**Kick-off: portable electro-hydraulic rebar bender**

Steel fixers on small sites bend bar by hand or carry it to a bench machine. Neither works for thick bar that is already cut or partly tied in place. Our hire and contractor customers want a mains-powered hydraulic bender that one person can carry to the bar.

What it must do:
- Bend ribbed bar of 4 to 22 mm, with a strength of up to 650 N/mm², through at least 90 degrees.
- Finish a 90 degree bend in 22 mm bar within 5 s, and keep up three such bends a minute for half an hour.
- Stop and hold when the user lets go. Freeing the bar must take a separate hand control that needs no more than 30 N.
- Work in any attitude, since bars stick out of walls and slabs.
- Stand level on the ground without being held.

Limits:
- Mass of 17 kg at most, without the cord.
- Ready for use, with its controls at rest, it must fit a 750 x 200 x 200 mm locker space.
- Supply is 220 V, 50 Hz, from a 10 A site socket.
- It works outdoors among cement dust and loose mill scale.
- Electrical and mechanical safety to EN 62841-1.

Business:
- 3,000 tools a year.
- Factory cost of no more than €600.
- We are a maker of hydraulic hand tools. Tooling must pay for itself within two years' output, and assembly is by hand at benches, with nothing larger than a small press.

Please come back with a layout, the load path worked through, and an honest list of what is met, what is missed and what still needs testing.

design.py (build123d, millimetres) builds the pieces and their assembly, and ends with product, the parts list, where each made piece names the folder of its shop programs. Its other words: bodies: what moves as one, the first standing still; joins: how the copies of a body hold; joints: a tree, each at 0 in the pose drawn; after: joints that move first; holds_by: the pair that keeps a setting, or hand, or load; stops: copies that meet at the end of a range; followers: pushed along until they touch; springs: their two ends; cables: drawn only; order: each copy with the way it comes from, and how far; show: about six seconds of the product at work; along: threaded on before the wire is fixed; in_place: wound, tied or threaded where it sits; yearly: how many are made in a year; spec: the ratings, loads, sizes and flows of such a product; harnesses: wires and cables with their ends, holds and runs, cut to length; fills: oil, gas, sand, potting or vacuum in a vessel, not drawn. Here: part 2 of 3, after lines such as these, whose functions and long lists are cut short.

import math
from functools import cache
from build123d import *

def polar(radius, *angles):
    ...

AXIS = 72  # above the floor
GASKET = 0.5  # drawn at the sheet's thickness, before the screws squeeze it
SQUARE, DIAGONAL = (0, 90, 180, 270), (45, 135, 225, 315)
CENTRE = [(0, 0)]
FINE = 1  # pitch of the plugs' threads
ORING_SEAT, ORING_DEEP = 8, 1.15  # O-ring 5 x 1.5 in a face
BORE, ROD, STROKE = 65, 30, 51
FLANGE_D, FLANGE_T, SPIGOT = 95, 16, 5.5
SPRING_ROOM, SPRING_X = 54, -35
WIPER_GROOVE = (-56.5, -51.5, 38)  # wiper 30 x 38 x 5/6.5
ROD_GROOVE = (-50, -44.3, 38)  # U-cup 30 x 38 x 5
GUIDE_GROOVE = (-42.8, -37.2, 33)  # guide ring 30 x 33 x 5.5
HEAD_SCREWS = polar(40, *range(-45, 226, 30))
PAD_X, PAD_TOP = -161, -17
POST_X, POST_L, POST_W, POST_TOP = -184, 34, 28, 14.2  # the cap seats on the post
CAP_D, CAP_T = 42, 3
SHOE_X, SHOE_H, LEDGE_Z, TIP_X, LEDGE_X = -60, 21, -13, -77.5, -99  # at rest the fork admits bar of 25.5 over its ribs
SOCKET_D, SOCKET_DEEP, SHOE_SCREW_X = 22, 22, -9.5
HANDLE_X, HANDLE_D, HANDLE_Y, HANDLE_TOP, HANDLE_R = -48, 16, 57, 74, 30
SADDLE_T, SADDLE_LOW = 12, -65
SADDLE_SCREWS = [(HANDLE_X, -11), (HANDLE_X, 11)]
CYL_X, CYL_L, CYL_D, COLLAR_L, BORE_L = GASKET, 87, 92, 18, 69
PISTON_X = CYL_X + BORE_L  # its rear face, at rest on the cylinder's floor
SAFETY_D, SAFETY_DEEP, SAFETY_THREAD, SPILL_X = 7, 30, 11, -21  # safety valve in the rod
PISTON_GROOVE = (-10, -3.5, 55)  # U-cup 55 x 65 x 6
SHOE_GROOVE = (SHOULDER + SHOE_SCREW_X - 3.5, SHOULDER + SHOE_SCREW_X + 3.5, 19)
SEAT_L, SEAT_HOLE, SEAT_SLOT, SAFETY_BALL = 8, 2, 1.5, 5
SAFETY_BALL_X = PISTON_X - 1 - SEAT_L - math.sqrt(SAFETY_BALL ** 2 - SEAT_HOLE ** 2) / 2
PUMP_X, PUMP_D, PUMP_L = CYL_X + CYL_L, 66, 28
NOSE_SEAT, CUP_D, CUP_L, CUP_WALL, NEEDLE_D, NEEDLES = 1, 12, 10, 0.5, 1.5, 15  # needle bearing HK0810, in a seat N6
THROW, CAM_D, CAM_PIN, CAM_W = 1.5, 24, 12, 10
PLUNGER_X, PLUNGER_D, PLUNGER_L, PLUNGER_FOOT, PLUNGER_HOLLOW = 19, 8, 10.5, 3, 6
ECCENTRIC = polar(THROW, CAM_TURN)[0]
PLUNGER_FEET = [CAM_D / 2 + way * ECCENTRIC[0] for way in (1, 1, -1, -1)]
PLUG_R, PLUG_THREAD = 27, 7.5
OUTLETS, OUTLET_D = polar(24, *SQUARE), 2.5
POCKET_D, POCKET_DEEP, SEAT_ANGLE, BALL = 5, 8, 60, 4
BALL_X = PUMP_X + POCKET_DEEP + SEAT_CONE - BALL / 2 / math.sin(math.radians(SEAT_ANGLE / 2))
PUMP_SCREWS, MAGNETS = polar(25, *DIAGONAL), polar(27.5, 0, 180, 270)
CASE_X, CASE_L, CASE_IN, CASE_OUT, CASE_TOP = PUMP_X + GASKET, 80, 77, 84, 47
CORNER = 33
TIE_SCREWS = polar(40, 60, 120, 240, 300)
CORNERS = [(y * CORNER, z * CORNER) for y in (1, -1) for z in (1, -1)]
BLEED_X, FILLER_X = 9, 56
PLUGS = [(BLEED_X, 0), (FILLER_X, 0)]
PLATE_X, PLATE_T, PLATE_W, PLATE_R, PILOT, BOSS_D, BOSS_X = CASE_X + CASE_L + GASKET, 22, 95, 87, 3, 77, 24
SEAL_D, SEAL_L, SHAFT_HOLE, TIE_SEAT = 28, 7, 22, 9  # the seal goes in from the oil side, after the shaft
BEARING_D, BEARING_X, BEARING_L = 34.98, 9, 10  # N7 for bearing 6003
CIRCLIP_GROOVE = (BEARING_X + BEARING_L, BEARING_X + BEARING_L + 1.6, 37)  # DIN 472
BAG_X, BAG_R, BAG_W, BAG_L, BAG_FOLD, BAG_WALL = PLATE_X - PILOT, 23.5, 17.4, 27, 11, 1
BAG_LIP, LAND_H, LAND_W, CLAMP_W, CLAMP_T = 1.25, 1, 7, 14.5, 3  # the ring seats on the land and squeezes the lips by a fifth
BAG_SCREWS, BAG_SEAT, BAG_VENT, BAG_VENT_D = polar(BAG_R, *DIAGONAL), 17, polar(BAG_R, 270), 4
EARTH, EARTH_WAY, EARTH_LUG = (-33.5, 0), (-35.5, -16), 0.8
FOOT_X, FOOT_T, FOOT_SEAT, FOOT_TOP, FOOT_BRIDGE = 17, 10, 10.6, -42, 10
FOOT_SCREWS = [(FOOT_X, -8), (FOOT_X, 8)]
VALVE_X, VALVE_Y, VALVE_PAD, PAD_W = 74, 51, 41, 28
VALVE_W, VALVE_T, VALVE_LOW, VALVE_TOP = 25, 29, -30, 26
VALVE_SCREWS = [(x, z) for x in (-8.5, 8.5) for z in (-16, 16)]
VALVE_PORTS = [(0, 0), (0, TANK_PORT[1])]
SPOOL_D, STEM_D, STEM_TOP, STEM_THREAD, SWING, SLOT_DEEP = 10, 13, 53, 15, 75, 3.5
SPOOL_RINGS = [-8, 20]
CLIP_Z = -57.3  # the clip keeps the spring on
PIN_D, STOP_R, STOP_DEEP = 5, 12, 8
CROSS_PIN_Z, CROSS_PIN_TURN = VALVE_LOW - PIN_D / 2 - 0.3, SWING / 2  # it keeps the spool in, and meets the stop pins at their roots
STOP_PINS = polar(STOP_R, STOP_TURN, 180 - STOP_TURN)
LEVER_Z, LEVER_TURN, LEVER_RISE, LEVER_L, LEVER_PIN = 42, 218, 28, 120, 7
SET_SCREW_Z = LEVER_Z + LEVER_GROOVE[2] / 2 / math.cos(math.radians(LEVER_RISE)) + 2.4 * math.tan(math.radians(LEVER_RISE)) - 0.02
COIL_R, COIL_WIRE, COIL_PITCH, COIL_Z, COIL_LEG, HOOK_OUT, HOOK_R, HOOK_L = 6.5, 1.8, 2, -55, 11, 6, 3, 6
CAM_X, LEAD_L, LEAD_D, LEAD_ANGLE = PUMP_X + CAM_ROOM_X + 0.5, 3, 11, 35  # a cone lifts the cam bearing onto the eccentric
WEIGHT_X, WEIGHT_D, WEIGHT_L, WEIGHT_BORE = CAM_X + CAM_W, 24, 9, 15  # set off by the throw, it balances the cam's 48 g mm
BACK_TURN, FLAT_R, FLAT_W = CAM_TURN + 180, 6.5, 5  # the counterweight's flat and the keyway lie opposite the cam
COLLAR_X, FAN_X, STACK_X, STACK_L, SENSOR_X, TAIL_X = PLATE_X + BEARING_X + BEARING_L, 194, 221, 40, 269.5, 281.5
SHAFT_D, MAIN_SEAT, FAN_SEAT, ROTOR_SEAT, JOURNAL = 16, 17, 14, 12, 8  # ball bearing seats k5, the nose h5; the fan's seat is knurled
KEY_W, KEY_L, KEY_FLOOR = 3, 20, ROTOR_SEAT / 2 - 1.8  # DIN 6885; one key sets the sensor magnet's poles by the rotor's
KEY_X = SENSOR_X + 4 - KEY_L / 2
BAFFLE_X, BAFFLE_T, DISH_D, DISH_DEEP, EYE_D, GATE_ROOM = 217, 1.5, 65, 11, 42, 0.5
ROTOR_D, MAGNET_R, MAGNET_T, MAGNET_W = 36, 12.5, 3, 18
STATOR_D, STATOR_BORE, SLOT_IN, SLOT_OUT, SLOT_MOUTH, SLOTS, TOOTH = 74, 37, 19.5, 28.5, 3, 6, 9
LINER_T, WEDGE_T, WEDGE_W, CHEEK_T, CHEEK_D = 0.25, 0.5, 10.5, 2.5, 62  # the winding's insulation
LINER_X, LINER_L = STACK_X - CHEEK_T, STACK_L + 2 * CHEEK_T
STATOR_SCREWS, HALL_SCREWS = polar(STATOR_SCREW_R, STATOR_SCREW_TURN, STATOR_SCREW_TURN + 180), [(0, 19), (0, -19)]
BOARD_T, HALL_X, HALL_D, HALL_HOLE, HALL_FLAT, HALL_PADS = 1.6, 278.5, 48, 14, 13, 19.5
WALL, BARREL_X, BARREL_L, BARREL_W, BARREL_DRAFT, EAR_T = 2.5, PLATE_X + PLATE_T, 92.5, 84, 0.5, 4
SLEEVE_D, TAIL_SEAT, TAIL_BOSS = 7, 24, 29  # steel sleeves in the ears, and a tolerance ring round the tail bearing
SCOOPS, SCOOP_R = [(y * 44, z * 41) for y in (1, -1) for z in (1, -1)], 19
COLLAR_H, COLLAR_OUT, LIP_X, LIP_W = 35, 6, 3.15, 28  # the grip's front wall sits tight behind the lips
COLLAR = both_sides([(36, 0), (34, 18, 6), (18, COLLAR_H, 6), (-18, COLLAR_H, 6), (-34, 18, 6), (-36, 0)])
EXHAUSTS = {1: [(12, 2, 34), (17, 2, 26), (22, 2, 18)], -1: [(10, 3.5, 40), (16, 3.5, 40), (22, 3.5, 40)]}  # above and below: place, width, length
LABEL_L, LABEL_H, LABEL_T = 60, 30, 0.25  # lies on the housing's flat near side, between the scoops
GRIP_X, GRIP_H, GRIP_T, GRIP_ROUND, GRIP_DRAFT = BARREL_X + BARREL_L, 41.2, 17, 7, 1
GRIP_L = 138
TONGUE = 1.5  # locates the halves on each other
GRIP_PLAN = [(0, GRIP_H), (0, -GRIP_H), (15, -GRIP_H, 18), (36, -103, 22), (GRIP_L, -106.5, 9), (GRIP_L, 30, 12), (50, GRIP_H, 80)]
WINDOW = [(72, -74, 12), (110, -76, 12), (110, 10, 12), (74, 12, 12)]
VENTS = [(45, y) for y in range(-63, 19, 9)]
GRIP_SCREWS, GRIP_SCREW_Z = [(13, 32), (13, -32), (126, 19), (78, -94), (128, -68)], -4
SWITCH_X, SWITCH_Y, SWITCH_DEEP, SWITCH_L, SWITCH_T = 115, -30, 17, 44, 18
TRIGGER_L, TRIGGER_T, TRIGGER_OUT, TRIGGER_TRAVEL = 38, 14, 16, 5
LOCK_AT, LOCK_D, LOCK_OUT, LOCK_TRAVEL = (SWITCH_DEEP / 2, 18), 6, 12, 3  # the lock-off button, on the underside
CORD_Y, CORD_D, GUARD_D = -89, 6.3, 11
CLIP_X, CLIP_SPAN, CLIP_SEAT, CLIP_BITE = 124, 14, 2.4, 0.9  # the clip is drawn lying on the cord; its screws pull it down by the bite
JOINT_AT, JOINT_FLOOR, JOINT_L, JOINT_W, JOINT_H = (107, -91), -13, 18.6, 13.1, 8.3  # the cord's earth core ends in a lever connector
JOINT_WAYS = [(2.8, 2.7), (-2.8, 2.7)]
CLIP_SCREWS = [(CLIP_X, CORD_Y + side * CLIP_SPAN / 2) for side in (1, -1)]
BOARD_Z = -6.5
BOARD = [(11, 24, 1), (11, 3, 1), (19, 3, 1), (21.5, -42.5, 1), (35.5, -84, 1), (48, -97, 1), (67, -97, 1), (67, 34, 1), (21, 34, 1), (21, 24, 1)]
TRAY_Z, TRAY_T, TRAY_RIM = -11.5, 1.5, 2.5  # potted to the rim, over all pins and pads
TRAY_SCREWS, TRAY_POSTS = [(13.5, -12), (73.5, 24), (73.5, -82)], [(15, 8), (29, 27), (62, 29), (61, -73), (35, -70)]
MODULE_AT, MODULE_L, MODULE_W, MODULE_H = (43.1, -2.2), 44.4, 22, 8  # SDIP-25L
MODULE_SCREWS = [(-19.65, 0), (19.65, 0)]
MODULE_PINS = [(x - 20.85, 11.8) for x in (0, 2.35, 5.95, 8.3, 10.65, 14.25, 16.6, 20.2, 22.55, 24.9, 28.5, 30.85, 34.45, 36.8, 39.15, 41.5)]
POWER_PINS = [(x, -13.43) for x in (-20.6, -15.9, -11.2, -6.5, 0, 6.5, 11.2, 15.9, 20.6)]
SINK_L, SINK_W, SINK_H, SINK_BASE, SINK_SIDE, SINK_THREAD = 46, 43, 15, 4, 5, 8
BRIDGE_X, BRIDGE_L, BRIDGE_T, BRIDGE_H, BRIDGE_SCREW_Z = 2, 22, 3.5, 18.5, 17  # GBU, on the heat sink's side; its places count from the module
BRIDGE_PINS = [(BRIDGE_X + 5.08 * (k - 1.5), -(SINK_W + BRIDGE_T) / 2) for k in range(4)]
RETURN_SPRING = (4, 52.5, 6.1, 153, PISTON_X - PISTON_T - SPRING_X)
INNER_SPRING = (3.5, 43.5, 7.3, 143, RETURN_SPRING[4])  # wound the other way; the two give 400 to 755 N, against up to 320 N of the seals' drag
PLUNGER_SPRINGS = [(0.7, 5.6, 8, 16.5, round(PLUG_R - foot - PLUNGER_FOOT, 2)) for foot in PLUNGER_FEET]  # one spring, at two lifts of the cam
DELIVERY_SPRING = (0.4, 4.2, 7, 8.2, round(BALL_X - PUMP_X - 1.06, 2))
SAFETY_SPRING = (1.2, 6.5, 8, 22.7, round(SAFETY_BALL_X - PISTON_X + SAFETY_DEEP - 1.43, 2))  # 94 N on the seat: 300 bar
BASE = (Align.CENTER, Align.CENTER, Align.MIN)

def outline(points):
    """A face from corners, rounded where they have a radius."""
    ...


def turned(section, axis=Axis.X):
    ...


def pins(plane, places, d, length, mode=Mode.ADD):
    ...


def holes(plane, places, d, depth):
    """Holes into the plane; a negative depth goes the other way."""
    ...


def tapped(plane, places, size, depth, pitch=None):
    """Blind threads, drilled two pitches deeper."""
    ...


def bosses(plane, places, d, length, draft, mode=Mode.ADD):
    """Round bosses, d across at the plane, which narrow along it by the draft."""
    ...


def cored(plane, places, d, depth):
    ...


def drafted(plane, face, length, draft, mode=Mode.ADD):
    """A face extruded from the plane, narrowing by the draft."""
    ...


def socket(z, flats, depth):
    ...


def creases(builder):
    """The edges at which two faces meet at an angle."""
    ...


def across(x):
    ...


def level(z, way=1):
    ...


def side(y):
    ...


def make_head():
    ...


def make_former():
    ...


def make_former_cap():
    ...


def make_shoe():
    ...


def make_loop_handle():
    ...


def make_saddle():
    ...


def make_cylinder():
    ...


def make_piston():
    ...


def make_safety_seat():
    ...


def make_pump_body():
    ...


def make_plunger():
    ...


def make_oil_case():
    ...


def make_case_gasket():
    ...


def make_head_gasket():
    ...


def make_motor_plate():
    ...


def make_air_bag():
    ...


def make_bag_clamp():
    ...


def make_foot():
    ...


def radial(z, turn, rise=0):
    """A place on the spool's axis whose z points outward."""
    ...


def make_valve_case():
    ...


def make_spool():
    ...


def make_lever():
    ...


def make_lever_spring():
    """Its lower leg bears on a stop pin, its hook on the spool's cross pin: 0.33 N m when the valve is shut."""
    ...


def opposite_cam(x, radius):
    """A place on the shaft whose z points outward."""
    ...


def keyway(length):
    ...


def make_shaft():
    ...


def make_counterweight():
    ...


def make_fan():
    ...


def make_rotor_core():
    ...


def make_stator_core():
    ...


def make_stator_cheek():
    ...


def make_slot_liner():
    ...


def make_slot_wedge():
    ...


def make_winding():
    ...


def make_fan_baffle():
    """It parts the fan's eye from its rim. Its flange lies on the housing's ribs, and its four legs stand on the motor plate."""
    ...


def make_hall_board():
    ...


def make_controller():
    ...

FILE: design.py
def tray_body(inset):
    """The tray as a solid, or with an inset the room in it."""
    plan = grown([corner[:2] for corner in BOARD], TRAY_T + 0.4 - inset)
    with BuildPart() as body:
        drafted(level(TRAY_Z + inset), plan, TRAY_RIM - TRAY_Z - inset, -1)
        fillet(body.edges().group_by(Axis.Z)[1], 2 * TRAY_T - inset)
        fillet(body.edges().group_by(Axis.Z)[0], 1.5 * TRAY_T - inset)
    return body.part


def make_tray():
    with BuildPart() as tray:
        add(tray_body(0))
        with BuildSketch(), Locations(*[(x + math.copysign(2.5, MODULE_AT[0] - x), y) for x, y in TRAY_SCREWS]):
            SlotOverall(13, 8)
        extrude(amount=TRAY_RIM)
        add(tray_body(TRAY_T), mode=Mode.SUBTRACT)
        bosses(level(TRAY_Z), TRAY_POSTS, 3, BOARD_Z - TRAY_Z, 1)
        holes(level(TRAY_RIM), TRAY_SCREWS, 3.2, TRAY_RIM)
    return tray.part


def sink_profile():
    with BuildSketch() as profile:
        Rectangle(SINK_W, SINK_BASE, align=(Align.CENTER, Align.MIN))
        with Locations(((SINK_SIDE - SINK_W) / 2, SINK_H / 2)):
            Rectangle(SINK_SIDE, SINK_H)
        Rectangle(6, SINK_H, align=(Align.CENTER, Align.MIN))
        with Locations(*[(y, SINK_H / 2) for y in (-12, -7.25, 7.25, 12, 16.75)]):
            SlotOverall(SINK_H, 1.6, rotation=90)
    return profile.face()


def make_heat_sink():
    with BuildPart() as sink:
        extrude(across(0) * sink_profile(), SINK_L / 2, both=True)
        tapped(level(0), MODULE_SCREWS, 3, -SINK_THREAD)
        holes(side(-SINK_W / 2), [(BRIDGE_X, BRIDGE_SCREW_Z - MODULE_H)], 3, SINK_SIDE)
    return sink.part


# Housing
def barrel_section(inset):
    with BuildSketch() as section:
        Rectangle(BARREL_W - 2 * inset, BARREL_W - 2 * inset)
        with Locations(*SCOOPS):
            Circle(SCOOP_R + inset, mode=Mode.SUBTRACT)
        fillet(section.vertices(), 4 - inset)
    return section.face()


def grown(points, by):
    return Face(outline(points).outer_wire().offset_2d(by, Kind.INTERSECTION)) if by else outline(points)


def exhaust_slots(way):
    with BuildPart() as slots:
        for x, width, length in EXHAUSTS[way]:
            with BuildSketch(level(way * BARREL_W / 2, -way)), Locations((x, 0)):
                SlotOverall(length, width, rotation=90)
        extrude(amount=WALL + 1, taper=3)
    return slots.part


def make_motor_housing():
    end, stop, bearing = BARREL_L - WALL, STACK_X + STACK_L - BARREL_X, TAIL_X - BARREL_X
    forward = Plane((end, 0, 0), (0, 1, 0), (-1, 0, 0))
    with BuildPart() as housing:
        drafted(across(0), barrel_section(0), BARREL_L, BARREL_DRAFT)
        with BuildSketch(across(0)):
            RectangleRounded(2 * CORNER + 12, 2 * CORNER + 12, 6)
        extrude(amount=EAR_T, taper=2)
        drafted(across(0), barrel_section(WALL), end, BARREL_DRAFT, Mode.SUBTRACT)
        drafted(across(BARREL_L), outline(COLLAR), COLLAR_OUT, 1)
        with BuildSketch(across(BARREL_L + LIP_X)), Locations((0, COLLAR_H + 0.5), (0, -COLLAR_H - 0.5)):
            Rectangle(LIP_W, 4)
        extrude(amount=COLLAR_OUT - LIP_X, taper=1)
        drafted(across(end), grown(COLLAR, -WALL), WALL + COLLAR_OUT, 1, Mode.SUBTRACT)
        with BuildPart():  # ribs that centre the stator and carry the baffle
            with BuildSketch(forward), PolarLocations(STATOR_D / 2 + 1, 4), GridLocations(0, 18, 1, 2):
                Rectangle(5.4, 2.2)
            extrude(amount=BARREL_X + end - BAFFLE_X, taper=BARREL_DRAFT)
            bosses(forward.offset(end - stop), CENTRE, STATOR_D, stop, -BARREL_DRAFT, Mode.SUBTRACT)
        with BuildSketch(across(end)):  # spokes to the tail bearing
            Rectangle(73, 2, rotation=30)
            Rectangle(73, 2, rotation=-30)
            Rectangle(2, 66)
        extrude(amount=WALL + 4, taper=1)
        bosses(across(end), CENTRE, TAIL_BOSS, bearing + 9.5 - end, 1)
        bosses(across(stop), STATOR_SCREWS, 7.5, end - stop + WALL, -0.5)
        pins(forward, HALL_SCREWS, 6, GRIP_X - WALL - HALL_X)
        bosses(across(end), HALL_SCREWS, 6, WALL + 6, 0.5)
        holes(across(bearing + 7.5), CENTRE, TAIL_SEAT - 0.08, 9)
        cored(across(bearing), CENTRE, 16, 12)
        cored(across(stop), STATOR_SCREWS, 2.9, 18)
        cored(across(HALL_X - BARREL_X), HALL_SCREWS, 2.4, 9)
        holes(across(EAR_T), CORNERS, SLEEVE_D, EAR_T)
        for way in EXHAUSTS:
            add(exhaust_slots(way), mode=Mode.SUBTRACT)
    return housing.part


def grip_height(x, y):
    """The grip falls from the motor housing's height to the handle's, rearward and toward the cord."""
    ease = lambda t: (1 + math.cos(math.pi * min(max(t, 0), 1))) / 2
    return GRIP_T + (GRIP_H - GRIP_T) * ease((x - 30) / 60) * ease((-y - 25) / 100)


@cache
def grip_body(inset):
    """The upper half of the grip as a solid, or with an inset the room in it."""
    roof = Face.make_surface_from_array_of_points([[(x, y, grip_height(x, y) - 1.1 * inset) for x in range(-15, 151, 15)] for y in range(-125, 56, 20)], tol=0.05)
    with BuildPart() as body:
        extrude(grown(GRIP_PLAN, -inset), 45, taper=GRIP_DRAFT)
        drafted(level(45, -1), grown([(x, -y, r) for x, y, r in WINDOW], inset + 0.8), 46, GRIP_DRAFT, Mode.SUBTRACT)
        add(Solid.extrude(roof, (0, 0, 40)), mode=Mode.SUBTRACT)
        top = body.faces().filter_by(GeomType.BSPLINE).sort_by(SortBy.AREA)[-1]
        fillet(top.edges().filter_by(lambda e: e.center().X > inset + 1.5), GRIP_ROUND - inset)
        holes(across(GRIP_L), SCOOPS[:1], 2 * (SCOOP_R + 0.8 + inset), GRIP_L + 1)  # the motor housing's scoops run out here
        with Locations(across(0)), Locations(SCOOPS[2]):
            Sphere(SCOOP_R + 0.8 + inset, mode=Mode.SUBTRACT)
        if inset:
            fillet(creases(body).filter_by(lambda e: e.center().Z > 1), WALL / 2)  # the inside corners at the scoops and the front wall
    return body.part


@cache
def grip_features(lower):
    """Bosses and ribs inside, holes from outside, and notches in the rim of one half, drawn above the parting."""
    with BuildPart() as inside:
        bosses(level(0), GRIP_SCREWS, 11 if lower else 7.5, 42, -0.5)
        for x, y, length, width in [(SWITCH_X + 9, SWITCH_Y + way * (SWITCH_L / 2 + 1), 26, 1.6) for way in (1, -1)]:  # cradle for the switch
            with BuildSketch(Plane((x, y, 17), z_dir=(0, 0, -1), x_dir=(1, 0, 0))):
                Rectangle(length, width)
            extrude(amount=17 - SWITCH_T / 2 + 2, taper=0.5)
        with BuildSketch(Plane((SWITCH_X + 9, SWITCH_Y, 17), z_dir=(0, 0, -1), x_dir=(1, 0, 0))), GridLocations(0, SWITCH_L / 2, 1, 2):
            Rectangle(26, 1.6)
        extrude(amount=17 - TRIGGER_T / 2 - 0.5, taper=0.5)
        with Locations((SWITCH_X + SWITCH_DEEP / 2, SWITCH_Y)):
            Box(SWITCH_DEEP + 0.2, SWITCH_L, SWITCH_T + 0.1, mode=Mode.SUBTRACT)
        if lower:
            bosses(level(0), TRAY_SCREWS, 6, 42, -0.5)
            bosses(level(CLIP_BITE - CLIP_SEAT), CLIP_SCREWS, 6, 20, -0.5)
            with BuildSketch(Plane((CLIP_X, CORD_Y, 17), z_dir=(0, 0, -1), x_dir=(1, 0, 0))):  # the clip presses the cord on this rib
                Rectangle(2, CLIP_SPAN - 4)
            extrude(amount=17 - CORD_D / 2, taper=0.5)
            with BuildSketch(Plane((*JOINT_AT, 17), z_dir=(0, 0, -1), x_dir=(1, 0, 0))):  # cradle for the earth connector
                Rectangle(JOINT_L + 4, 1.6)
                Rectangle(1.6, JOINT_W + 4)
            extrude(amount=17 + JOINT_FLOOR + 2, taper=0.5)
            with Locations(JOINT_AT):
                Box(JOINT_L + 0.2, JOINT_W + 0.2, -JOINT_FLOOR, align=BASE, mode=Mode.SUBTRACT)
            cored(level(0), TRAY_SCREWS, 2.4, 14)
            cored(level(CLIP_BITE - CLIP_SEAT), CLIP_SCREWS, 2.4, 14)
        else:
            cored(level(0), GRIP_SCREWS, 2.9, 26)
        with BuildPart(mode=Mode.INTERSECT):
            add(grip_body(WALL / 2))
            with Locations((CLIP_X, CORD_Y)):
                Box(8, CLIP_SPAN + 8, 6)
        if not lower:
            bosses(level(JOINT_FLOOR + JOINT_H + 0.1), [(JOINT_AT[0], JOINT_AT[1] - 3.5)], 3, GRIP_T - WALL / 2 - JOINT_FLOOR - JOINT_H, -1)  # keeps the connector in
            extrude(grown(GRIP_PLAN, -WALL / 2 - 0.1) - grown(GRIP_PLAN, -WALL), -TONGUE)
    with BuildPart() as outside:
        with BuildSketch(Plane((0, 0, 42), z_dir=(0, 0, -1), x_dir=(1, 0, 0))), Locations(*[(x, -y) for x, y in VENTS]):
            SlotOverall(17, 4.2)
        extrude(amount=22, taper=3)
        if lower:
            bosses(level(-GRIP_SCREW_Z), GRIP_SCREWS, 7.4, 40, -0.5)
            pins(level(0), GRIP_SCREWS, 3.9, 5)
            bosses(level(GRIP_T - 4), [(SWITCH_X + LOCK_AT[0], SWITCH_Y + LOCK_AT[1])], LOCK_D + 0.6, 5, -1)
    with BuildPart() as notches:
        extrude(across(-4) * outline(COLLAR), WALL + 5, dir=(1, 0, 0))
        with BuildSketch(), Locations((SWITCH_X - 4, SWITCH_Y)):
            Rectangle(6, TRIGGER_L + 2)
        extrude(amount=TRIGGER_T / 2 + 0.4, taper=4)
        pins(across(GRIP_L + 1), [(CORD_Y, 0)], GUARD_D, -WALL - 2)
        if lower:
            extrude(grown(GRIP_PLAN, -WALL / 2 + 0.1) - grown(GRIP_PLAN, -WALL - 0.3), TONGUE + 0.3)
    return inside.part, outside.part, notches.part


def make_grip_half(lower):
    inside, outside, notches = grip_features(lower)
    with BuildPart() as half:
        add(grip_body(0))
        add(grip_body(WALL), mode=Mode.SUBTRACT)
        add(inside)
        add([outside, notches], mode=Mode.SUBTRACT)
    return half.part.mirror(Plane.XY) if lower else half.part


# Bought parts, and springs as the plain tubes that they fill
@cache
def make_ring(bore, outside, length):
    with BuildPart() as ring:
        pins(level(0), CENTRE, outside, length)
        if bore:
            holes(level(length), CENTRE, bore, length)
    return ring.part


def make_spring(wire, outside, coils, free, fitted):
    return make_ring(outside - 2 * wire, outside, fitted)


@cache
def make_cap_screw(size, length):
    head, key = {3: (5.5, 2.5), 4: (7, 3), 5: (8.5, 4), 6: (10, 5), 8: (13, 6)}[size]
    with BuildPart() as screw:
        turned([(-length, 0), (-length, size, size / 10), (0, size), (0, head), (size, head, size / 12), (size, 0)], Axis.Z)
        socket(size, key, 0.55 * size)
    return screw.part


@cache
def make_tapping_screw(size, length):
    head, high = 1.89 * size, 0.83 * size
    with BuildPart() as screw:
        turned([(-length, 0), (-length, 0.2 * size), (0.8 * size - length, size), (0, size), (0, head), (high, head, 0.3 * size), (high, 0)], Axis.Z)
        with Locations((0, 0, high)), PolarLocations(0, 2, angular_range=180):
            Box(size, 0.8, high, mode=Mode.SUBTRACT)
    return screw.part


def make_headless_screw(size, length):
    with BuildPart() as screw:
        turned([(-length, 0), (-length, size, 0.6), (0, size, 0.6), (0, 0)], Axis.Z)
        socket(0, size / 2, min(4, length / 2))
    return screw.part


def make_bleed_plug():
    with BuildPart() as plug:
        turned([(-8, 0), (-8, 8, 0.6), (0, 8), (0, 12), (3, 12, 0.4), (3, 0)], Axis.Z)
        socket(3, 4, 4)
    return plug.part


def make_oil_plug():
    with BuildPart() as plug:
        turned([(-8, 0), (-8, 8, 0.6), (0, 8), (0, 11.5), (1, 11.5), (1, 7), (6, 7, 1.5), (6, 0)], Axis.Z)
        with BuildSketch():
            RegularPolygon(4.5, 6, major_radius=False)
        extrude(amount=4)
    return plug.part


def make_dome_nut():
    with BuildPart() as nut:
        pins(level(0), CENTRE, 9.5, 12)
        fillet(nut.edges().sort_by(Axis.Z)[-1], 4.5)
        with BuildSketch():
            RegularPolygon(5, 6, major_radius=False)
        extrude(amount=4.8)
        holes(level(0), CENTRE, 6, -7.2)
    return nut.part


def make_ball(d):
    with BuildPart() as ball:
        Sphere(d / 2)
    return ball.part


def make_o_ring(bore, cord=1.5):
    with BuildPart() as ring:
        Torus((bore + cord) / 2, cord / 2)
    return ring.part


def make_lip_seal(bore, outside, length, spread):
    """Its heel is at z = 0; its lips open toward the oil, and are drawn as they spread when free."""
    heel, root, lip = length / 2, 0.4 * (outside - bore), 0.3 * (outside - bore)
    with BuildPart() as seal:
        turned([(0, bore), (0, outside), (heel, outside), (length, outside + spread), (length, outside - lip), (heel, outside - root),
                (heel, bore + root), (length, bore + lip), (length, bore - spread), (heel, bore)], Axis.Z)
    return seal.part


def make_wiper():
    """Its back is at z = 0; its lip stands out through the head's mouth, and is drawn as it closes when free."""
    outside = WIPER_GROOVE[2]
    with BuildPart() as wiper:
        turned([(0, ROD + 1), (0, outside), (4.9, outside), (4.9, ROD + 4), (6.5, ROD + 1), (6.5, ROD - 0.5), (3.5, ROD + 1)], Axis.Z)
    return wiper.part


def make_open_ring(bore, outside, length, gap):
    """A circlip, an E-clip, a guide ring or a slotted pin."""
    with BuildPart() as ring:
        add(make_ring(bore, outside, length))
        with Locations((outside / 2, 0)):
            Box(outside, gap, length, align=BASE, mode=Mode.SUBTRACT)
    return ring.part


def make_needle_bearing_cup():
    with BuildPart() as cup:
        Cylinder(CUP_D / 2, CUP_L)
        fillet(cup.edges().filter_by(GeomType.CIRCLE), 0.8 * CUP_WALL)  # drawn and rolled over
        Cylinder(CUP_D / 2 - CUP_WALL, CUP_L - 2 * CUP_WALL, mode=Mode.SUBTRACT)
        Cylinder(JOURNAL / 2 + 0.2 * NEEDLE_D, CUP_L, mode=Mode.SUBTRACT)  # the lips keep the cage in
    return Pos(0, 0, CUP_L / 2) * cup.part


def make_needle_bearing_needles():
    middle, room = (JOURNAL + NEEDLE_D) / 2, CUP_L - 2 * CUP_WALL
    with BuildPart() as needles:
        Cylinder(middle + 0.25 * NEEDLE_D, room - 0.2)  # the cage
        Cylinder(middle - 0.2 * NEEDLE_D, room, mode=Mode.SUBTRACT)
        with PolarLocations(middle, NEEDLES):
            Cylinder(NEEDLE_D / 2 - 0.01, room - 0.4 * NEEDLE_D - 0.6)
    return Pos(0, 0, CUP_L / 2) * needles.part


def make_rotor_magnet():
    with BuildPart() as magnet:
        Box(MAGNET_T, MAGNET_W, STACK_L, align=BASE)
    return magnet.part


def make_sensor_magnet():
    with BuildPart() as magnet:
        add(make_ring(11, 24, 4))
        keyway(4)
    return magnet.part


def make_key():
    with BuildPart() as key:
        with BuildSketch():
            SlotOverall(KEY_L, KEY_W)
        extrude(amount=KEY_W)
    return key.part


def make_rectifier():
    with BuildPart() as bridge:
        with Locations((BRIDGE_X, BRIDGE_PINS[0][1], 2)):
            Box(BRIDGE_L, BRIDGE_T, BRIDGE_H, align=BASE)
        with Locations(*[(x, y, -2.6) for x, y in BRIDGE_PINS]):
            Box(1.1, 0.5, 5, align=BASE)
        holes(side(-SINK_W / 2), [(BRIDGE_X, BRIDGE_SCREW_Z)], 3.6, -BRIDGE_T)
    return bridge.part


def make_power_module():
    with BuildPart() as module:
        Box(MODULE_L, MODULE_W, MODULE_H, align=BASE)
        for x, y in MODULE_PINS + POWER_PINS:
            with Locations((x, y / 2, 5)):
                Box(0.7, abs(y), 0.4)
            with Locations((x, y, -2.6)):
                Box(0.7, 0.4, 7.8, align=BASE)
        holes(level(MODULE_H), MODULE_SCREWS, 3.4, MODULE_H)
    return module.part


def make_switch():
    with BuildPart() as switch:
        Box(SWITCH_DEEP, SWITCH_L, SWITCH_T, align=(Align.MIN, Align.CENTER, Align.CENTER))
        Box(2 * TRIGGER_TRAVEL + 8, 20.2, 8.2, mode=Mode.SUBTRACT)
        holes(level(-SWITCH_T / 2), [LOCK_AT], LOCK_D + 0.2, -4 - LOCK_TRAVEL)
    return switch.part


def make_lock_button():
    with BuildPart() as button:
        turned([(-LOCK_OUT, 0), (-LOCK_OUT, LOCK_D, 0.6), (4, LOCK_D), (4, 0)], Axis.Z)
    return button.part


def make_trigger():
    back, half = -TRIGGER_TRAVEL - 0.2, TRIGGER_L / 2
    with BuildPart() as trigger:
        extrude(outline([(back, half), (3 - TRIGGER_OUT, half, 4), (-TRIGGER_OUT, -half, 4), (back, -half)]), TRIGGER_T / 2, both=True)
        fillet(trigger.edges().filter_by(Plane.XY), 1.5)
        with Locations((4, 0)):
            Box(4 - back, 20, 8, align=(Align.MAX, Align.CENTER, Align.CENTER))
    return trigger.part


def make_earth_connector():
    with BuildPart() as connector:
        Box(JOINT_L, JOINT_W, JOINT_H, align=BASE)
        holes(across(-JOINT_L / 2), JOINT_WAYS, 3, -11)
    return connector.part


def make_warning_label():
    with BuildPart() as label:
        Box(LABEL_L, LABEL_H, LABEL_T, align=BASE)
    return label.part


def make_cord_guard():
    with BuildPart() as guard:
        turned([(-WALL - 2.2, CORD_D), (-WALL - 2.2, 14), (-WALL - 0.2, 14), (-WALL - 0.2, GUARD_D), (0, GUARD_D), (0, 18), (3, 18, 1), (3, CORD_D)], Axis.Z)
    return guard.part


def make_cord_clip():
    with BuildPart() as clip:
        with BuildSketch():
            SlotCenterToCenter(CLIP_SPAN, 7, rotation=90)
        extrude(amount=3)
        holes(level(3), [(0, CLIP_SPAN / 2), (0, -CLIP_SPAN / 2)], 3.2, 3)
        holes(across(4), [(0, -CLIP_SEAT)], CORD_D - 0.3, 8)
    return clip.part


def at(x, y=0, z=0):
    return Pos(x, y, AXIS + z)


def rearward(x, y=0, z=0):
    """A place whose z points to the grip, with its y upward."""
    return at(x, y, z) * Plane.YZ.location


def forward(x, y=0, z=0):
    return rearward(x, y, z) * Rot(0, 180, 0)


def on_plunger(turn, radius):
    return at(PUMP_X + PLUNGER_X) * Rot(turn - 90, 0, 0) * Pos(0, 0, radius)


VALVE, GRIP, UNDER = at(VALVE_X, VALVE_Y), at(GRIP_X), Rot(180, 0, 0)
MODULE = GRIP * Pos(*MODULE_AT, BOARD_Z + BOARD_T)
LOCK = GRIP * Pos(SWITCH_X, SWITCH_Y) * Pos(*LOCK_AT, -SWITCH_T / 2)

if __name__ == "__main__":
    o_ring, plunger, case_gasket, short_tapper = make_o_ring(5), make_plunger(), make_case_gasket(), make_tapping_screw(2.9, 9.5)
    plunger_springs = [on_plunger(turn, PLUG_R - sizes[4]) * make_spring(*sizes) for turn, sizes in zip(SQUARE, PLUNGER_SPRINGS)]
    slots = [rearward(LINER_X) * Rot(0, 0, k * 360 / SLOTS) for k in range(SLOTS)]
    assembly = Compound(children=[
        at(0) * make_head(),  # Head-1
        at(POST_X, 0, PAD_TOP) * make_former(),  # Former-1
        at(POST_X, 0, POST_TOP) * make_former_cap(),  # Former cap-1
        at(POST_X, 0, POST_TOP + CAP_T) * make_cap_screw(8, 20),  # Former screw-1
        at(SHOE_X) * make_shoe(),  # Shoe-1
        at(SHOE_X + SHOE_SCREW_X, 0, SHOE_GROOVE[2] / 2 + 12) * make_cap_screw(6, 12),  # Shoe screw-1
        at(HANDLE_X) * make_loop_handle(),  # Loop handle-1
        at(0) * make_saddle(),  # Saddle-1
        *[at(x, y, SADDLE_LOW) * UNDER * make_cap_screw(6, 20) for x, y in SADDLE_SCREWS],  # Saddle screw
        *[forward(-FLANGE_T, y, z) * make_cap_screw(8, 30) for y, z in HEAD_SCREWS],  # Head screw
        forward(WIPER_GROOVE[1]) * make_wiper(),  # Rod wiper-1
        rearward(ROD_GROOVE[0]) * make_lip_seal(ROD, ROD_GROOVE[2], 5, 0.8),  # Rod seal-1
        rearward(GUIDE_GROOVE[0]) * make_open_ring(ROD, GUIDE_GROOVE[2], 5.5, 2),  # Guide ring-1
        rearward(0) * make_head_gasket(),  # Head gasket-1
        at(CYL_X) * make_cylinder(),  # Cylinder-1
        at(PISTON_X) * make_piston(),  # Piston-1
        rearward(PISTON_X + PISTON_GROOVE[0]) * make_lip_seal(PISTON_GROOVE[2], BORE, 6, 1),  # Piston seal-1
        rearward(SPRING_X) * make_spring(*RETURN_SPRING),  # Return spring-1
        rearward(SPRING_X) * make_spring(*INNER_SPRING),  # Inner return spring-1
        rearward(PISTON_X - 1 - SEAT_L) * make_safety_seat(),  # Safety seat-1
        at(SAFETY_BALL_X) * make_ball(SAFETY_BALL),  # Safety ball-1
        rearward(PISTON_X - SAFETY_DEEP) * make_spring(*SAFETY_SPRING),  # Safety spring-1
        at(PUMP_X) * make_pump_body(),  # Pump body-1
        *[rearward(PUMP_X + PUMP_L, y, z) * make_cap_screw(5, 35) for y, z in PUMP_SCREWS],  # Pump screw
        *[rearward(PUMP_X + ORING_DEEP / 2, y, z) * o_ring for y, z in OUTLETS],  # Pump O-ring
        *[at(BALL_X, y, z) * make_ball(BALL) for y, z in OUTLETS],  # Delivery ball
        *[rearward(PUMP_X, y, z) * make_spring(*DELIVERY_SPRING) for y, z in OUTLETS],  # Delivery spring
        *[on_plunger(turn, foot) * plunger for turn, foot in zip(SQUARE, PLUNGER_FEET)],  # Plunger
        *plunger_springs[:2],  # Lifted plunger spring
        *plunger_springs[2:],  # Plunger spring
        *[on_plunger(turn, PLUG_R + 8) * make_headless_screw(10, 8) for turn in SQUARE],  # Pump plug
        *[rearward(PUMP_X + PUMP_L, y, z) * make_ring(0, 8, 3) for y, z in MAGNETS],  # Swarf magnet
        rearward(PUMP_X + NOSE_SEAT) * make_needle_bearing_cup(),  # Nose bearing cup-1
        rearward(PUMP_X + NOSE_SEAT) * make_needle_bearing_needles(),  # Nose bearing needles-1
        rearward(CAM_X - 0.2, *ECCENTRIC) * make_ring(CAM_PIN, 16, CAM_W),  # Cam needles-1
        rearward(CAM_X - 0.2, *ECCENTRIC) * make_ring(16, CAM_D, CAM_W),  # Cam ring-1
        *[rearward(x - GASKET) * case_gasket for x in (CASE_X, PLATE_X)],  # Case gasket
        at(CASE_X) * make_oil_case(),  # Oil case-1
        *[at(CASE_X + x, 0, CASE_TOP) * make_ring(8.2, 11.5, 1) for x, _ in PLUGS],  # Sealing ring
        at(CASE_X + BLEED_X, 0, CASE_TOP + 1) * make_bleed_plug(),  # Bleed plug-1
        at(CASE_X + FILLER_X, 0, CASE_TOP + 1) * make_oil_plug(),  # Oil plug-1
        at(PLATE_X) * make_motor_plate(),  # Motor plate-1
        *[rearward(PLATE_X + TIE_SEAT, y, z) * make_cap_screw(6, 100) for y, z in TIE_SCREWS],  # Tie screw
        at(PLATE_X) * make_foot(),  # Foot-1
        *[at(PLATE_X + x, y, FOOT_TOP - FOOT_BRIDGE) * UNDER * make_cap_screw(5, 20) for x, y in FOOT_SCREWS],  # Foot screw
        forward(BAG_X) * make_air_bag(),  # Air bag-1
        forward(BAG_X - LAND_H) * make_bag_clamp(),  # Bag clamp-1
        *[rearward(PLATE_X + BAG_SEAT, y, z) * make_cap_screw(3, 25) for y, z in BAG_SCREWS],  # Bag screw
        forward(BAG_X + SEAL_L) * make_lip_seal(SHAFT_D, SEAL_D, SEAL_L, 0.3),  # Shaft seal-1
        rearward(PLATE_X + BEARING_X) * make_ring(MAIN_SEAT, 22.8, BEARING_L),  # Main bearing inner-1
        rearward(PLATE_X + BEARING_X) * make_ring(23, 35, BEARING_L),  # Main bearing outer-1
        rearward(PLATE_X + CIRCLIP_GROOVE[0]) * make_open_ring(30.5, CIRCLIP_GROOVE[2], 1.5, 6.8),  # Circlip-1
        rearward(TAIL_X) * make_ring(JOURNAL, 12.5, 7),  # End bearing inner-1
        rearward(TAIL_X) * make_ring(12.7, 22, 7),  # End bearing outer-1
        VALVE * make_valve_case(),  # Valve case-1
        *[at(VALVE_X + x, VALVE_PAD + VALVE_T, z) * Rot(-90, 0, 0) * make_cap_screw(4, 35) for x, z in VALVE_SCREWS],  # Valve screw
        *[at(VALVE_X, VALVE_PAD + ORING_DEEP / 2, z) * Rot(90, 0, 0) * o_ring for _, z in VALVE_PORTS],  # Port O-ring
        VALVE * make_spool(),  # Spool-1
        *[VALVE * Pos(0, 0, z) * make_o_ring(7.5) for z in SPOOL_RINGS],  # Spool O-ring
        VALVE * Pos(0, 0, CLIP_Z) * Rot(0, 0, 90) * make_open_ring(8, 16, 1, 6.5),  # Spool clip-1
        VALVE * radial(CROSS_PIN_Z, CROSS_PIN_TURN) * Pos(0, 0, -14) * make_open_ring(3, PIN_D, 28, 0.6),  # Cross pin-1
        *[VALVE * Pos(x, y, VALVE_LOW + STOP_DEEP - 40) * Rot(0, 0, 90) * make_open_ring(3, PIN_D, 40, 0.6) for x, y in STOP_PINS],  # Stop pin
        VALVE * Pos(0, 0, COIL_Z) * make_lever_spring(),  # Lever spring-1
        VALVE * radial(LEVER_Z, LEVER_TURN, LEVER_RISE) * make_lever(),  # Lever-1
        VALVE * Pos(0, 0, SET_SCREW_Z + 12) * make_headless_screw(6, 12),  # Lever screw-1
        VALVE * Pos(0, 0, STEM_TOP) * make_dome_nut(),  # Dome nut-1
        at(0) * make_shaft(),  # Shaft-1
        at(0) * opposite_cam(WEIGHT_X, 0) * make_counterweight(),  # Counterweight-1
        at(0) * opposite_cam(WEIGHT_X + WEIGHT_L / 2, FLAT_R + 6) * make_headless_screw(4, 6),  # Counterweight screw-1
        at(0) * opposite_cam(KEY_X, KEY_FLOOR) * make_key(),  # Rotor key-1
        rearward(FAN_X) * make_fan(),  # Fan-1
        rearward(STACK_X) * make_rotor_core(),  # Rotor core-1
        *[rearward(STACK_X) * Rot(0, 0, turn) * Pos(MAGNET_R, 0) * make_rotor_magnet() for turn in SQUARE],  # Rotor magnet
        rearward(SENSOR_X) * make_sensor_magnet(),  # Sensor magnet-1
        rearward(STACK_X) * make_stator_core(),  # Stator core-1
        *[place * make_stator_cheek() for place in (forward(STACK_X), rearward(STACK_X + STACK_L))],  # Stator cheek
        *[place * make_slot_liner() for place in slots],  # Slot liner
        *[place * Pos(SLOT_IN + LINER_T, 0, LINER_L / 2) * Rot(0, 90, 0) * make_slot_wedge() for place in slots],  # Slot wedge
        rearward(LINER_X) * make_winding(),  # Winding-1
        *[forward(STACK_X, y, z) * make_tapping_screw(3.5, 50) for y, z in STATOR_SCREWS],  # Stator screw
        forward(BAFFLE_X) * make_fan_baffle(),  # Fan baffle-1
        forward(HALL_X) * make_hall_board(),  # Hall board-1
        *[forward(HALL_X - BOARD_T, y, z) * short_tapper for y, z in HALL_SCREWS],  # Hall screw
        at(BARREL_X) * make_motor_housing(),  # Motor housing-1
        rearward(TAIL_X) * make_open_ring(21.98, TAIL_SEAT, 7, 1),  # Tolerance ring-1
        *[rearward(BARREL_X, y, z) * make_open_ring(5.4, SLEEVE_D, EAR_T, 0.4) for y, z in CORNERS],  # Housing sleeve
        *[rearward(BARREL_X + EAR_T, y, z) * make_ring(5.3, 10, 1) for y, z in CORNERS],  # Housing washer
        *[rearward(BARREL_X + EAR_T + 1, y, z) * make_cap_screw(5, 16) for y, z in CORNERS],  # Housing screw
        at(BARREL_X, -BARREL_W / 2) * Rot(90, 0, 0) * Rot(0, BARREL_DRAFT, 0) * Pos(BARREL_L / 2, 0) * make_warning_label(),  # Warning label-1
        rearward(PLATE_X + BOSS_X + EARTH_LUG, *EARTH) * make_ring(4.3, 8, 0.5),  # Earth lock washer-1
        rearward(PLATE_X + BOSS_X + EARTH_LUG + 0.5, *EARTH) * make_cap_screw(4, 8),  # Earth screw-1
        GRIP * make_grip_half(True),  # Lower grip-1
        GRIP * make_grip_half(False),  # Upper grip-1
        *[GRIP * Pos(x, y, GRIP_SCREW_Z) * UNDER * make_tapping_screw(3.5, 16) for x, y in GRIP_SCREWS],  # Grip screw
        GRIP * make_tray(),  # Tray-1
        GRIP * Pos(0, 0, BOARD_Z) * make_controller(),  # Controller-1
        *[GRIP * Pos(x, y, TRAY_RIM) * short_tapper for x, y in TRAY_SCREWS],  # Tray screw
        MODULE * make_power_module(),  # Power module-1
        MODULE * Pos(0, 0, MODULE_H) * make_heat_sink(),  # Heat sink-1
        *[MODULE * Pos(x, y, -BOARD_T) * UNDER * make_cap_screw(3, 16) for x, y in MODULE_SCREWS],  # Module screw
        MODULE * make_rectifier(),  # Rectifier-1
        MODULE * Pos(BRIDGE_X, -SINK_W / 2 - BRIDGE_T, BRIDGE_SCREW_Z) * Rot(90, 0, 0) * make_cap_screw(3, 8),  # Rectifier screw-1
        GRIP * Pos(SWITCH_X, SWITCH_Y) * make_switch(),  # Switch-1
        GRIP * Pos(SWITCH_X, SWITCH_Y) * make_trigger(),  # Trigger-1
        LOCK * make_lock_button(),  # Lock button-1
        GRIP * Pos(*JOINT_AT, JOINT_FLOOR) * make_earth_connector(),  # Earth connector-1
        rearward(GRIP_X + GRIP_L, CORD_Y) * make_cord_guard(),  # Cord guard-1
        GRIP * Pos(CLIP_X, CORD_Y, CLIP_SEAT) * make_cord_clip(),  # Cord clip-1
        *[GRIP * Pos(x, y, CLIP_SEAT + 3) * short_tapper for x, y in CLIP_SCREWS],  # Clip screw
    ])


def copies(name, count):
    return [f"{name}-{k + 1}" for k in range(count)]


def point(x, y=0, z=0):
    return [x, y, AXIS + z]


def in_grip(x, y, z=0):
    return point(GRIP_X + x, y, z)


def terminals(z):
    """One of the switch's two pairs of screw terminals."""
    return {"on": "Switch-1", "by": "screw", "at": in_grip(SWITCH_X + 5, SWITCH_Y - SWITCH_L / 2, z), "out": NEAR, "row": REAR, "pitch": 5}


def earth_way(k):
    """One of the earth connector's two entries."""
    y, z = JOINT_WAYS[k]
    return {"on": "Earth connector-1", "by": "spring", "at": in_grip(JOINT_AT[0] - JOINT_L / 2, JOINT_AT[1] + y, JOINT_FLOOR + z), "out": FRONT}


def made(folder, material, finish, **more):
    return {"folder": folder, "material": material, "finish": finish, **more}


def bought(name, finish="blackened steel", material=None, grams=None, **more):
    return {"bought": name, "finish": finish, **({"material": material, "grams": grams} if material else {}), **more}


def fine_thread(male, d, start, end):
    return [{"male": male, "d": d, "pitch": FINE, "from": start, "to": end}]

def put(names, way, travel):
    return {"put": [names] if isinstance(names, str) else names, "from": way, "travel": travel}


def group(name, first, *steps):
    return {"group": name, "steps": [{"put": [first]}, *steps]}


FRONT, REAR, ABOVE, BELOW, NEAR, FAR = [-1, 0, 0], [1, 0, 0], [0, 0, 1], [0, 0, -1], [0, -1, 0], [0, 1, 0]
OUTWARD = [[0, round(y), round(z)] for y, z in polar(1, *SQUARE)]
ALLOY, LAMINATION, NYLON, BLUE, BLACK = "alloy steel 42CrMo4", "electrical steel M270-35A", "PA6-GF30 V0", "#2c426c plastic", "#1e1e20 paint"
CAM_BEARING, SWITCH = "needle cam follower without inner ring 12 x 24 x 10", "power tool trigger switch, two-pole, 12 A 250 V, sprung, with lock-off button"
NOSE_BEARING = "drawn cup needle bearing HK0810, 8 x 12 x 10"
PUMP_SPRINGS = copies("Lifted plunger spring", 2) + copies("Plunger spring", 2)
PLUG_THREADS = [0, 0, 0], [0, 0, -8]
AMPS, PHASE_AMPS, THRUST, RELIEF_BAR = 7.3, 8, 90000, 300

product = {
    "name": "Portable electro-hydraulic rebar bender",
    "yearly": 3000,
    "pieces": {
        "Head": made("head", ALLOY, "zinc steel"),
        "Former": made("former", ALLOY, "blackened steel"),
        "Former cap": made("former_cap", "mild steel S235", "blackened steel"),
        "Shoe": made("shoe", ALLOY, "blackened steel"),
        "Loop handle": made("loop_handle", "mild steel S235", BLACK),
        "Saddle": made("saddle", "structural steel S355", BLACK),
        "Head gasket": made("head_gasket", "vulcanised fibre", "black"),
        "Cylinder": made("cylinder", ALLOY, "zinc steel"),
        "Piston": made("piston", ALLOY, "chrome", threads=fine_thread(False, 8, [0, 0, 0], [-SAFETY_THREAD, 0, 0])),
        "Return spring": made("return_spring", "spring steel", "steel"),
        "Inner return spring": made("inner_return_spring", "spring steel", "steel"),
        # The safety valve is set on a test pump, and locked with sealant, before the piston goes in
        "Safety seat": made("safety_seat", ALLOY, "steel", threads=fine_thread(True, 8, [0, 0, 0], [0, 0, SEAT_L])),
        "Safety spring": made("safety_spring", "spring steel", "steel"),
        "Pump body": made("pump_body", ALLOY, "steel"),
        "Plunger": made("plunger", "bearing steel 100Cr6", "steel"),
        "Plunger spring": made("plunger_spring", "spring steel", "steel"),
        "Lifted plunger spring": made("lifted_plunger_spring", "spring steel", "steel"),  # the same spring, pressed shorter by the cam
        "Delivery spring": made("delivery_spring", "spring steel", "steel"),
        "Oil case": made("oil_case", "aluminium 6063-T6", "#6e685f anodised aluminium"),
        "Case gasket": made("case_gasket", "vulcanised fibre", "black"),
        "Motor plate": made("motor_plate", "aluminium 6061-T6", "#303032 paint"),
        "Air bag": made("air_bag", "rubber NBR", "black rubber"),
        "Bag clamp": made("bag_clamp", "mild steel S235", "zinc steel"),
        "Foot": made("foot", "mild steel S235", BLACK),
        "Valve case": made("valve_case", ALLOY, "blackened steel"),
        "Spool": made("spool", ALLOY, "chrome", threads=fine_thread(False, 6, [0, 0, STEM_TOP], [0, 0, STEM_TOP - STEM_THREAD])),
        "Lever": made("lever", ALLOY, "chrome"),
        "Lever spring": made("lever_spring", "spring steel", "steel"),
        "Shaft": made("shaft", "case-hardening steel 16MnCr5", "steel"),
        "Counterweight": made("counterweight", "free-cutting steel 11SMnPb30", "steel"),
        "Fan": made("fan", "PA6-GF30", "black plastic"),
        "Fan baffle": made("fan_baffle", NYLON, "black plastic"),
        "Rotor core": made("rotor_core", LAMINATION, "steel"),
        "Stator core": made("stator_core", LAMINATION, "steel"),
        "Stator cheek": made("stator_cheek", NYLON, "black plastic"),
        "Slot liner": made("slot_liner", "polyester film", "white plastic"),
        "Slot wedge": made("slot_wedge", "vulcanised fibre", "red"),
        "Winding": made("winding", "copper winding", "copper"),
        "Hall board": made("hall_board", "FR4", "green"),
        "Controller": made("controller", "FR4", "green"),
        "Tray": made("tray", NYLON, "black plastic"),
        "Heat sink": made("heat_sink", "aluminium 6063-T6", "aluminium"),
        "Motor housing": made("motor_housing", NYLON, BLUE),
        "Lower grip": made("lower_grip", NYLON, BLUE),
        "Upper grip": made("upper_grip", NYLON, BLUE),
        # Grade 12.9, with thread lock; the former screw and the earth screw go in dry
        **{f"{name} screw": bought(f"ISO4762 {size}") for name, size in {
            "Former": "M8x20", "Head": "M8x30", "Shoe": "M6x12", "Saddle": "M6x20", "Foot": "M5x20", "Tie": "M6x100", "Pump": "M5x35", "Housing": "M5x16",
            "Valve": "M4x35", "Earth": "M4x8", "Module": "M3x16", "Rectifier": "M3x8", "Bag": "M3x25"}.items()},
        **{f"{name} screw": bought(f"TAPPING {size}", "zinc steel") for name, size in {
            "Stator": "3.5x50", "Grip": "3.5x16", "Hall": "2.9x9.5", "Tray": "2.9x9.5", "Clip": "2.9x9.5"}.items()},
        **{f"{name} O-ring": bought(f"ORING {bore}x1.5", "black rubber", "rubber NBR", 0.05) for name, bore in (("Pump", 5), ("Port", 5), ("Spool", 7.5))},
        **{f"{name} bearing {ring}": bought(f"BEARING {size}", "steel") for name, size in (("Main", 6003), ("End", 608)) for ring in ("inner", "outer")},
        "Lever screw": bought("ISO4026 M6x12"),
        "Counterweight screw": bought("ISO4026 M4x6"),
        "Rotor key": bought("parallel key DIN6885 A 3 x 3 x 20, steel C45", "steel", "steel C45", 1.4),
        "Dome nut": bought("DIN1587 M6", "chrome"),  # locks the lever screw
        "Housing sleeve": bought("split compression limiter for M5, 5.4 x 7 x 4", "zinc steel", "spring steel", 0.5),
        "Tolerance ring": bought("corrugated tolerance ring 22 x 24 x 7", "steel", "stainless spring steel 301", 0.8),  # drawn as fitted, without its waves
        "Housing washer": bought("ISO7089 M5"),
        "Earth lock washer": bought("toothed lock washer DIN 6797 A 4.3", "zinc steel", "spring steel", 0.1),
        "Spool clip": bought("DIN6799 8"),
        "Safety ball": bought("BALL 5", "steel"),
        "Delivery ball": bought("BALL 4", "steel"),
        "Swarf magnet": bought("MAGNET 8x3", "nickel"),
        "Cross pin": bought("slotted spring pin ISO 8752 5 x 28", "steel", "spring steel", 2.6),
        "Stop pin": bought("slotted spring pin ISO 8752 5 x 40", "steel", "spring steel", 3.7),
        "Circlip": bought("bore circlip DIN 472 35 x 1.5, groove 37 x 1.6", "blackened steel", "spring steel", 3.3, flexible=True),
        "Nose bearing cup": bought(NOSE_BEARING, "steel", "case-hardened sheet steel", 1.65),
        "Nose bearing needles": bought(NOSE_BEARING, "steel", "bearing steel 100Cr6", 1.35),
        "Cam needles": bought(CAM_BEARING, "steel", "bearing steel 100Cr6", 4),
        "Cam ring": bought(CAM_BEARING, "steel", "bearing steel 100Cr6", 19),
        "Rod wiper": bought("snap-in rod wiper 30 x 38 x 5/6.5, polyurethane", "black rubber", "rubber PU", 2.4),
        "Rod seal": bought("hydraulic rod seal 30 x 38 x 5, polyurethane u-cup, 400 bar", "blue", "rubber PU", 2.2),
        "Guide ring": bought("split rod guide ring 30 x 33 x 5.5, glass-filled acetal", "black plastic", "acetal (POM)", 1.2, flexible=True),
        "Piston seal": bought("hydraulic piston seal 55 x 65 x 6, polyurethane u-cup, 400 bar", "blue", "rubber PU", 5.5),
        "Shaft seal": bought("rotary shaft seal 16 x 28 x 7, type A, FKM", "black rubber", "rubber FKM", 6.5),
        "Pump plug": bought("high-pressure taper plug M10x1, hexagon socket 5, with sealant, 400 bar", "blackened steel", "steel", 4,
                            threads=fine_thread(True, 10, *PLUG_THREADS)),
        "Bleed plug": bought("screw plug DIN908 M8x1, steel, hexagon socket 4", "blackened steel", "steel", 5, threads=fine_thread(True, 8, *PLUG_THREADS)),
        "Oil plug": bought("oil filler plug M8x1, brass, hexagon 9", "brass", "brass", 6, threads=fine_thread(True, 8, *PLUG_THREADS)),
        "Sealing ring": bought("flat sealing washer DIN 7603 8 x 11.5 x 1, for M8", "aluminium", "aluminium, soft", 0.14),
        "Rotor magnet": bought("NdFeB block magnet 40 x 18 x 3, N38SH", "nickel", "neodymium magnet", 16),
        "Sensor magnet": bought("four-pole ring magnet 24 x 11 x 4, plastic-bonded, with a key notch between two poles", "black", "ferrite magnet", 7),
        "Power module": bought("three-phase IGBT power module STGIPS20K60, 600 V 18 A", "black plastic", "epoxy", 13),
        "Rectifier": bought("bridge rectifier GBU8J, 600 V 8 A", "black plastic", "epoxy", 4),
        "Switch": bought(SWITCH, "black plastic", "PA6", 20),
        "Trigger": bought(SWITCH, "black plastic", "PA6", 7),
        "Lock button": bought(SWITCH, "black plastic", "PA6", 0.5),
        "Earth connector": bought("lever terminal block for two wires, 4 mm2, 450 V 32 A", "grey plastic", "PA6", 2.5),
        "Cord guard": bought("rubber cord guard for an 11 mm hole, cord 6.3", "black rubber", "rubber", 1.5),
        "Cord clip": bought("nylon cord clamp bar, screws 14 apart", "black plastic", "PA6", 0.4),
        "Warning label": bought("self-adhesive laminated polyester label 60 x 30, printed: Bends bar over 11.5 mm tighter than the concrete codes allow. "
                                "Only with the engineer's consent", "#e6b422 plastic", "polyester film", 0.6),
    },
    "bodies": {
        "frame": [],  # the former floats on its post, and is lifted off to be turned round
        "ram": ["Piston-1", "Piston seal-1", "Shoe-1", "Shoe screw-1", "Safety seat-1"],
        "safety ball": ["Safety ball-1"],
        "rotor": ["Shaft-1", "Fan-1", "Rotor core-1", *copies("Rotor magnet", 4), "Sensor magnet-1", "Main bearing inner-1", "End bearing inner-1", "Rotor key-1",
                  "Counterweight-1", "Counterweight screw-1", "Nose bearing needles-1", "Cam needles-1"],  # the needles roll on the shaft
        "cam ring": ["Cam ring-1"],
        **{f"plunger {k}": [f"Plunger-{k}"] for k in range(1, 5)},
        **{f"ball {k}": [f"Delivery ball-{k}"] for k in range(1, 5)},
        "lever": ["Spool-1", *copies("Spool O-ring", 2), "Spool clip-1", "Cross pin-1", "Lever-1", "Lever screw-1", "Dome nut-1"],
        "trigger": ["Trigger-1"],
        "lock button": ["Lock button-1"],
    },
    "joins": [
        ["Saddle-1", "Loop handle-1", "weld"],  # MAG fillet welds
        ["Shaft seal-1", "Motor plate-1", "press"], ["Main bearing outer-1", "Motor plate-1", "press"],
        ["Nose bearing cup-1", "Pump body-1", "press"], ["End bearing outer-1", "Tolerance ring-1", "press"],
        *[[name, "Motor housing-1", "press"] for name in ("Tolerance ring-1", *copies("Housing sleeve", 4))],
        *[[name, "Shaft-1", "press"] for name in ("Fan-1", "Rotor core-1", "Rotor key-1", "Main bearing inner-1", "End bearing inner-1")],
        *[[name, "Rotor core-1", "glue"] for name in copies("Rotor magnet", 4)],
        ["Sensor magnet-1", "Shaft-1", "glue"],
        # Varnish bonds the stator, its insulation and its winding
        *[[name, "Stator core-1", "glue"] for name in copies("Stator cheek", 2) + copies("Slot liner", SLOTS)],
        *[[name, "Winding-1", "glue"] for name in copies("Slot liner", SLOTS) + copies("Slot wedge", SLOTS)],
        *[[name, "Pump body-1", "magnet"] for name in copies("Swarf magnet", 3)],
        *[[name, "Valve case-1", "press"] for name in copies("Stop pin", 2)], ["Cross pin-1", "Spool-1", "press"],
        ["Power module-1", "Controller-1", "solder"], ["Rectifier-1", "Controller-1", "solder"],
        ["Controller-1", "Tray-1", "glue"],  # by the potting
        ["Warning label-1", "Motor housing-1", "glue"],
    ],
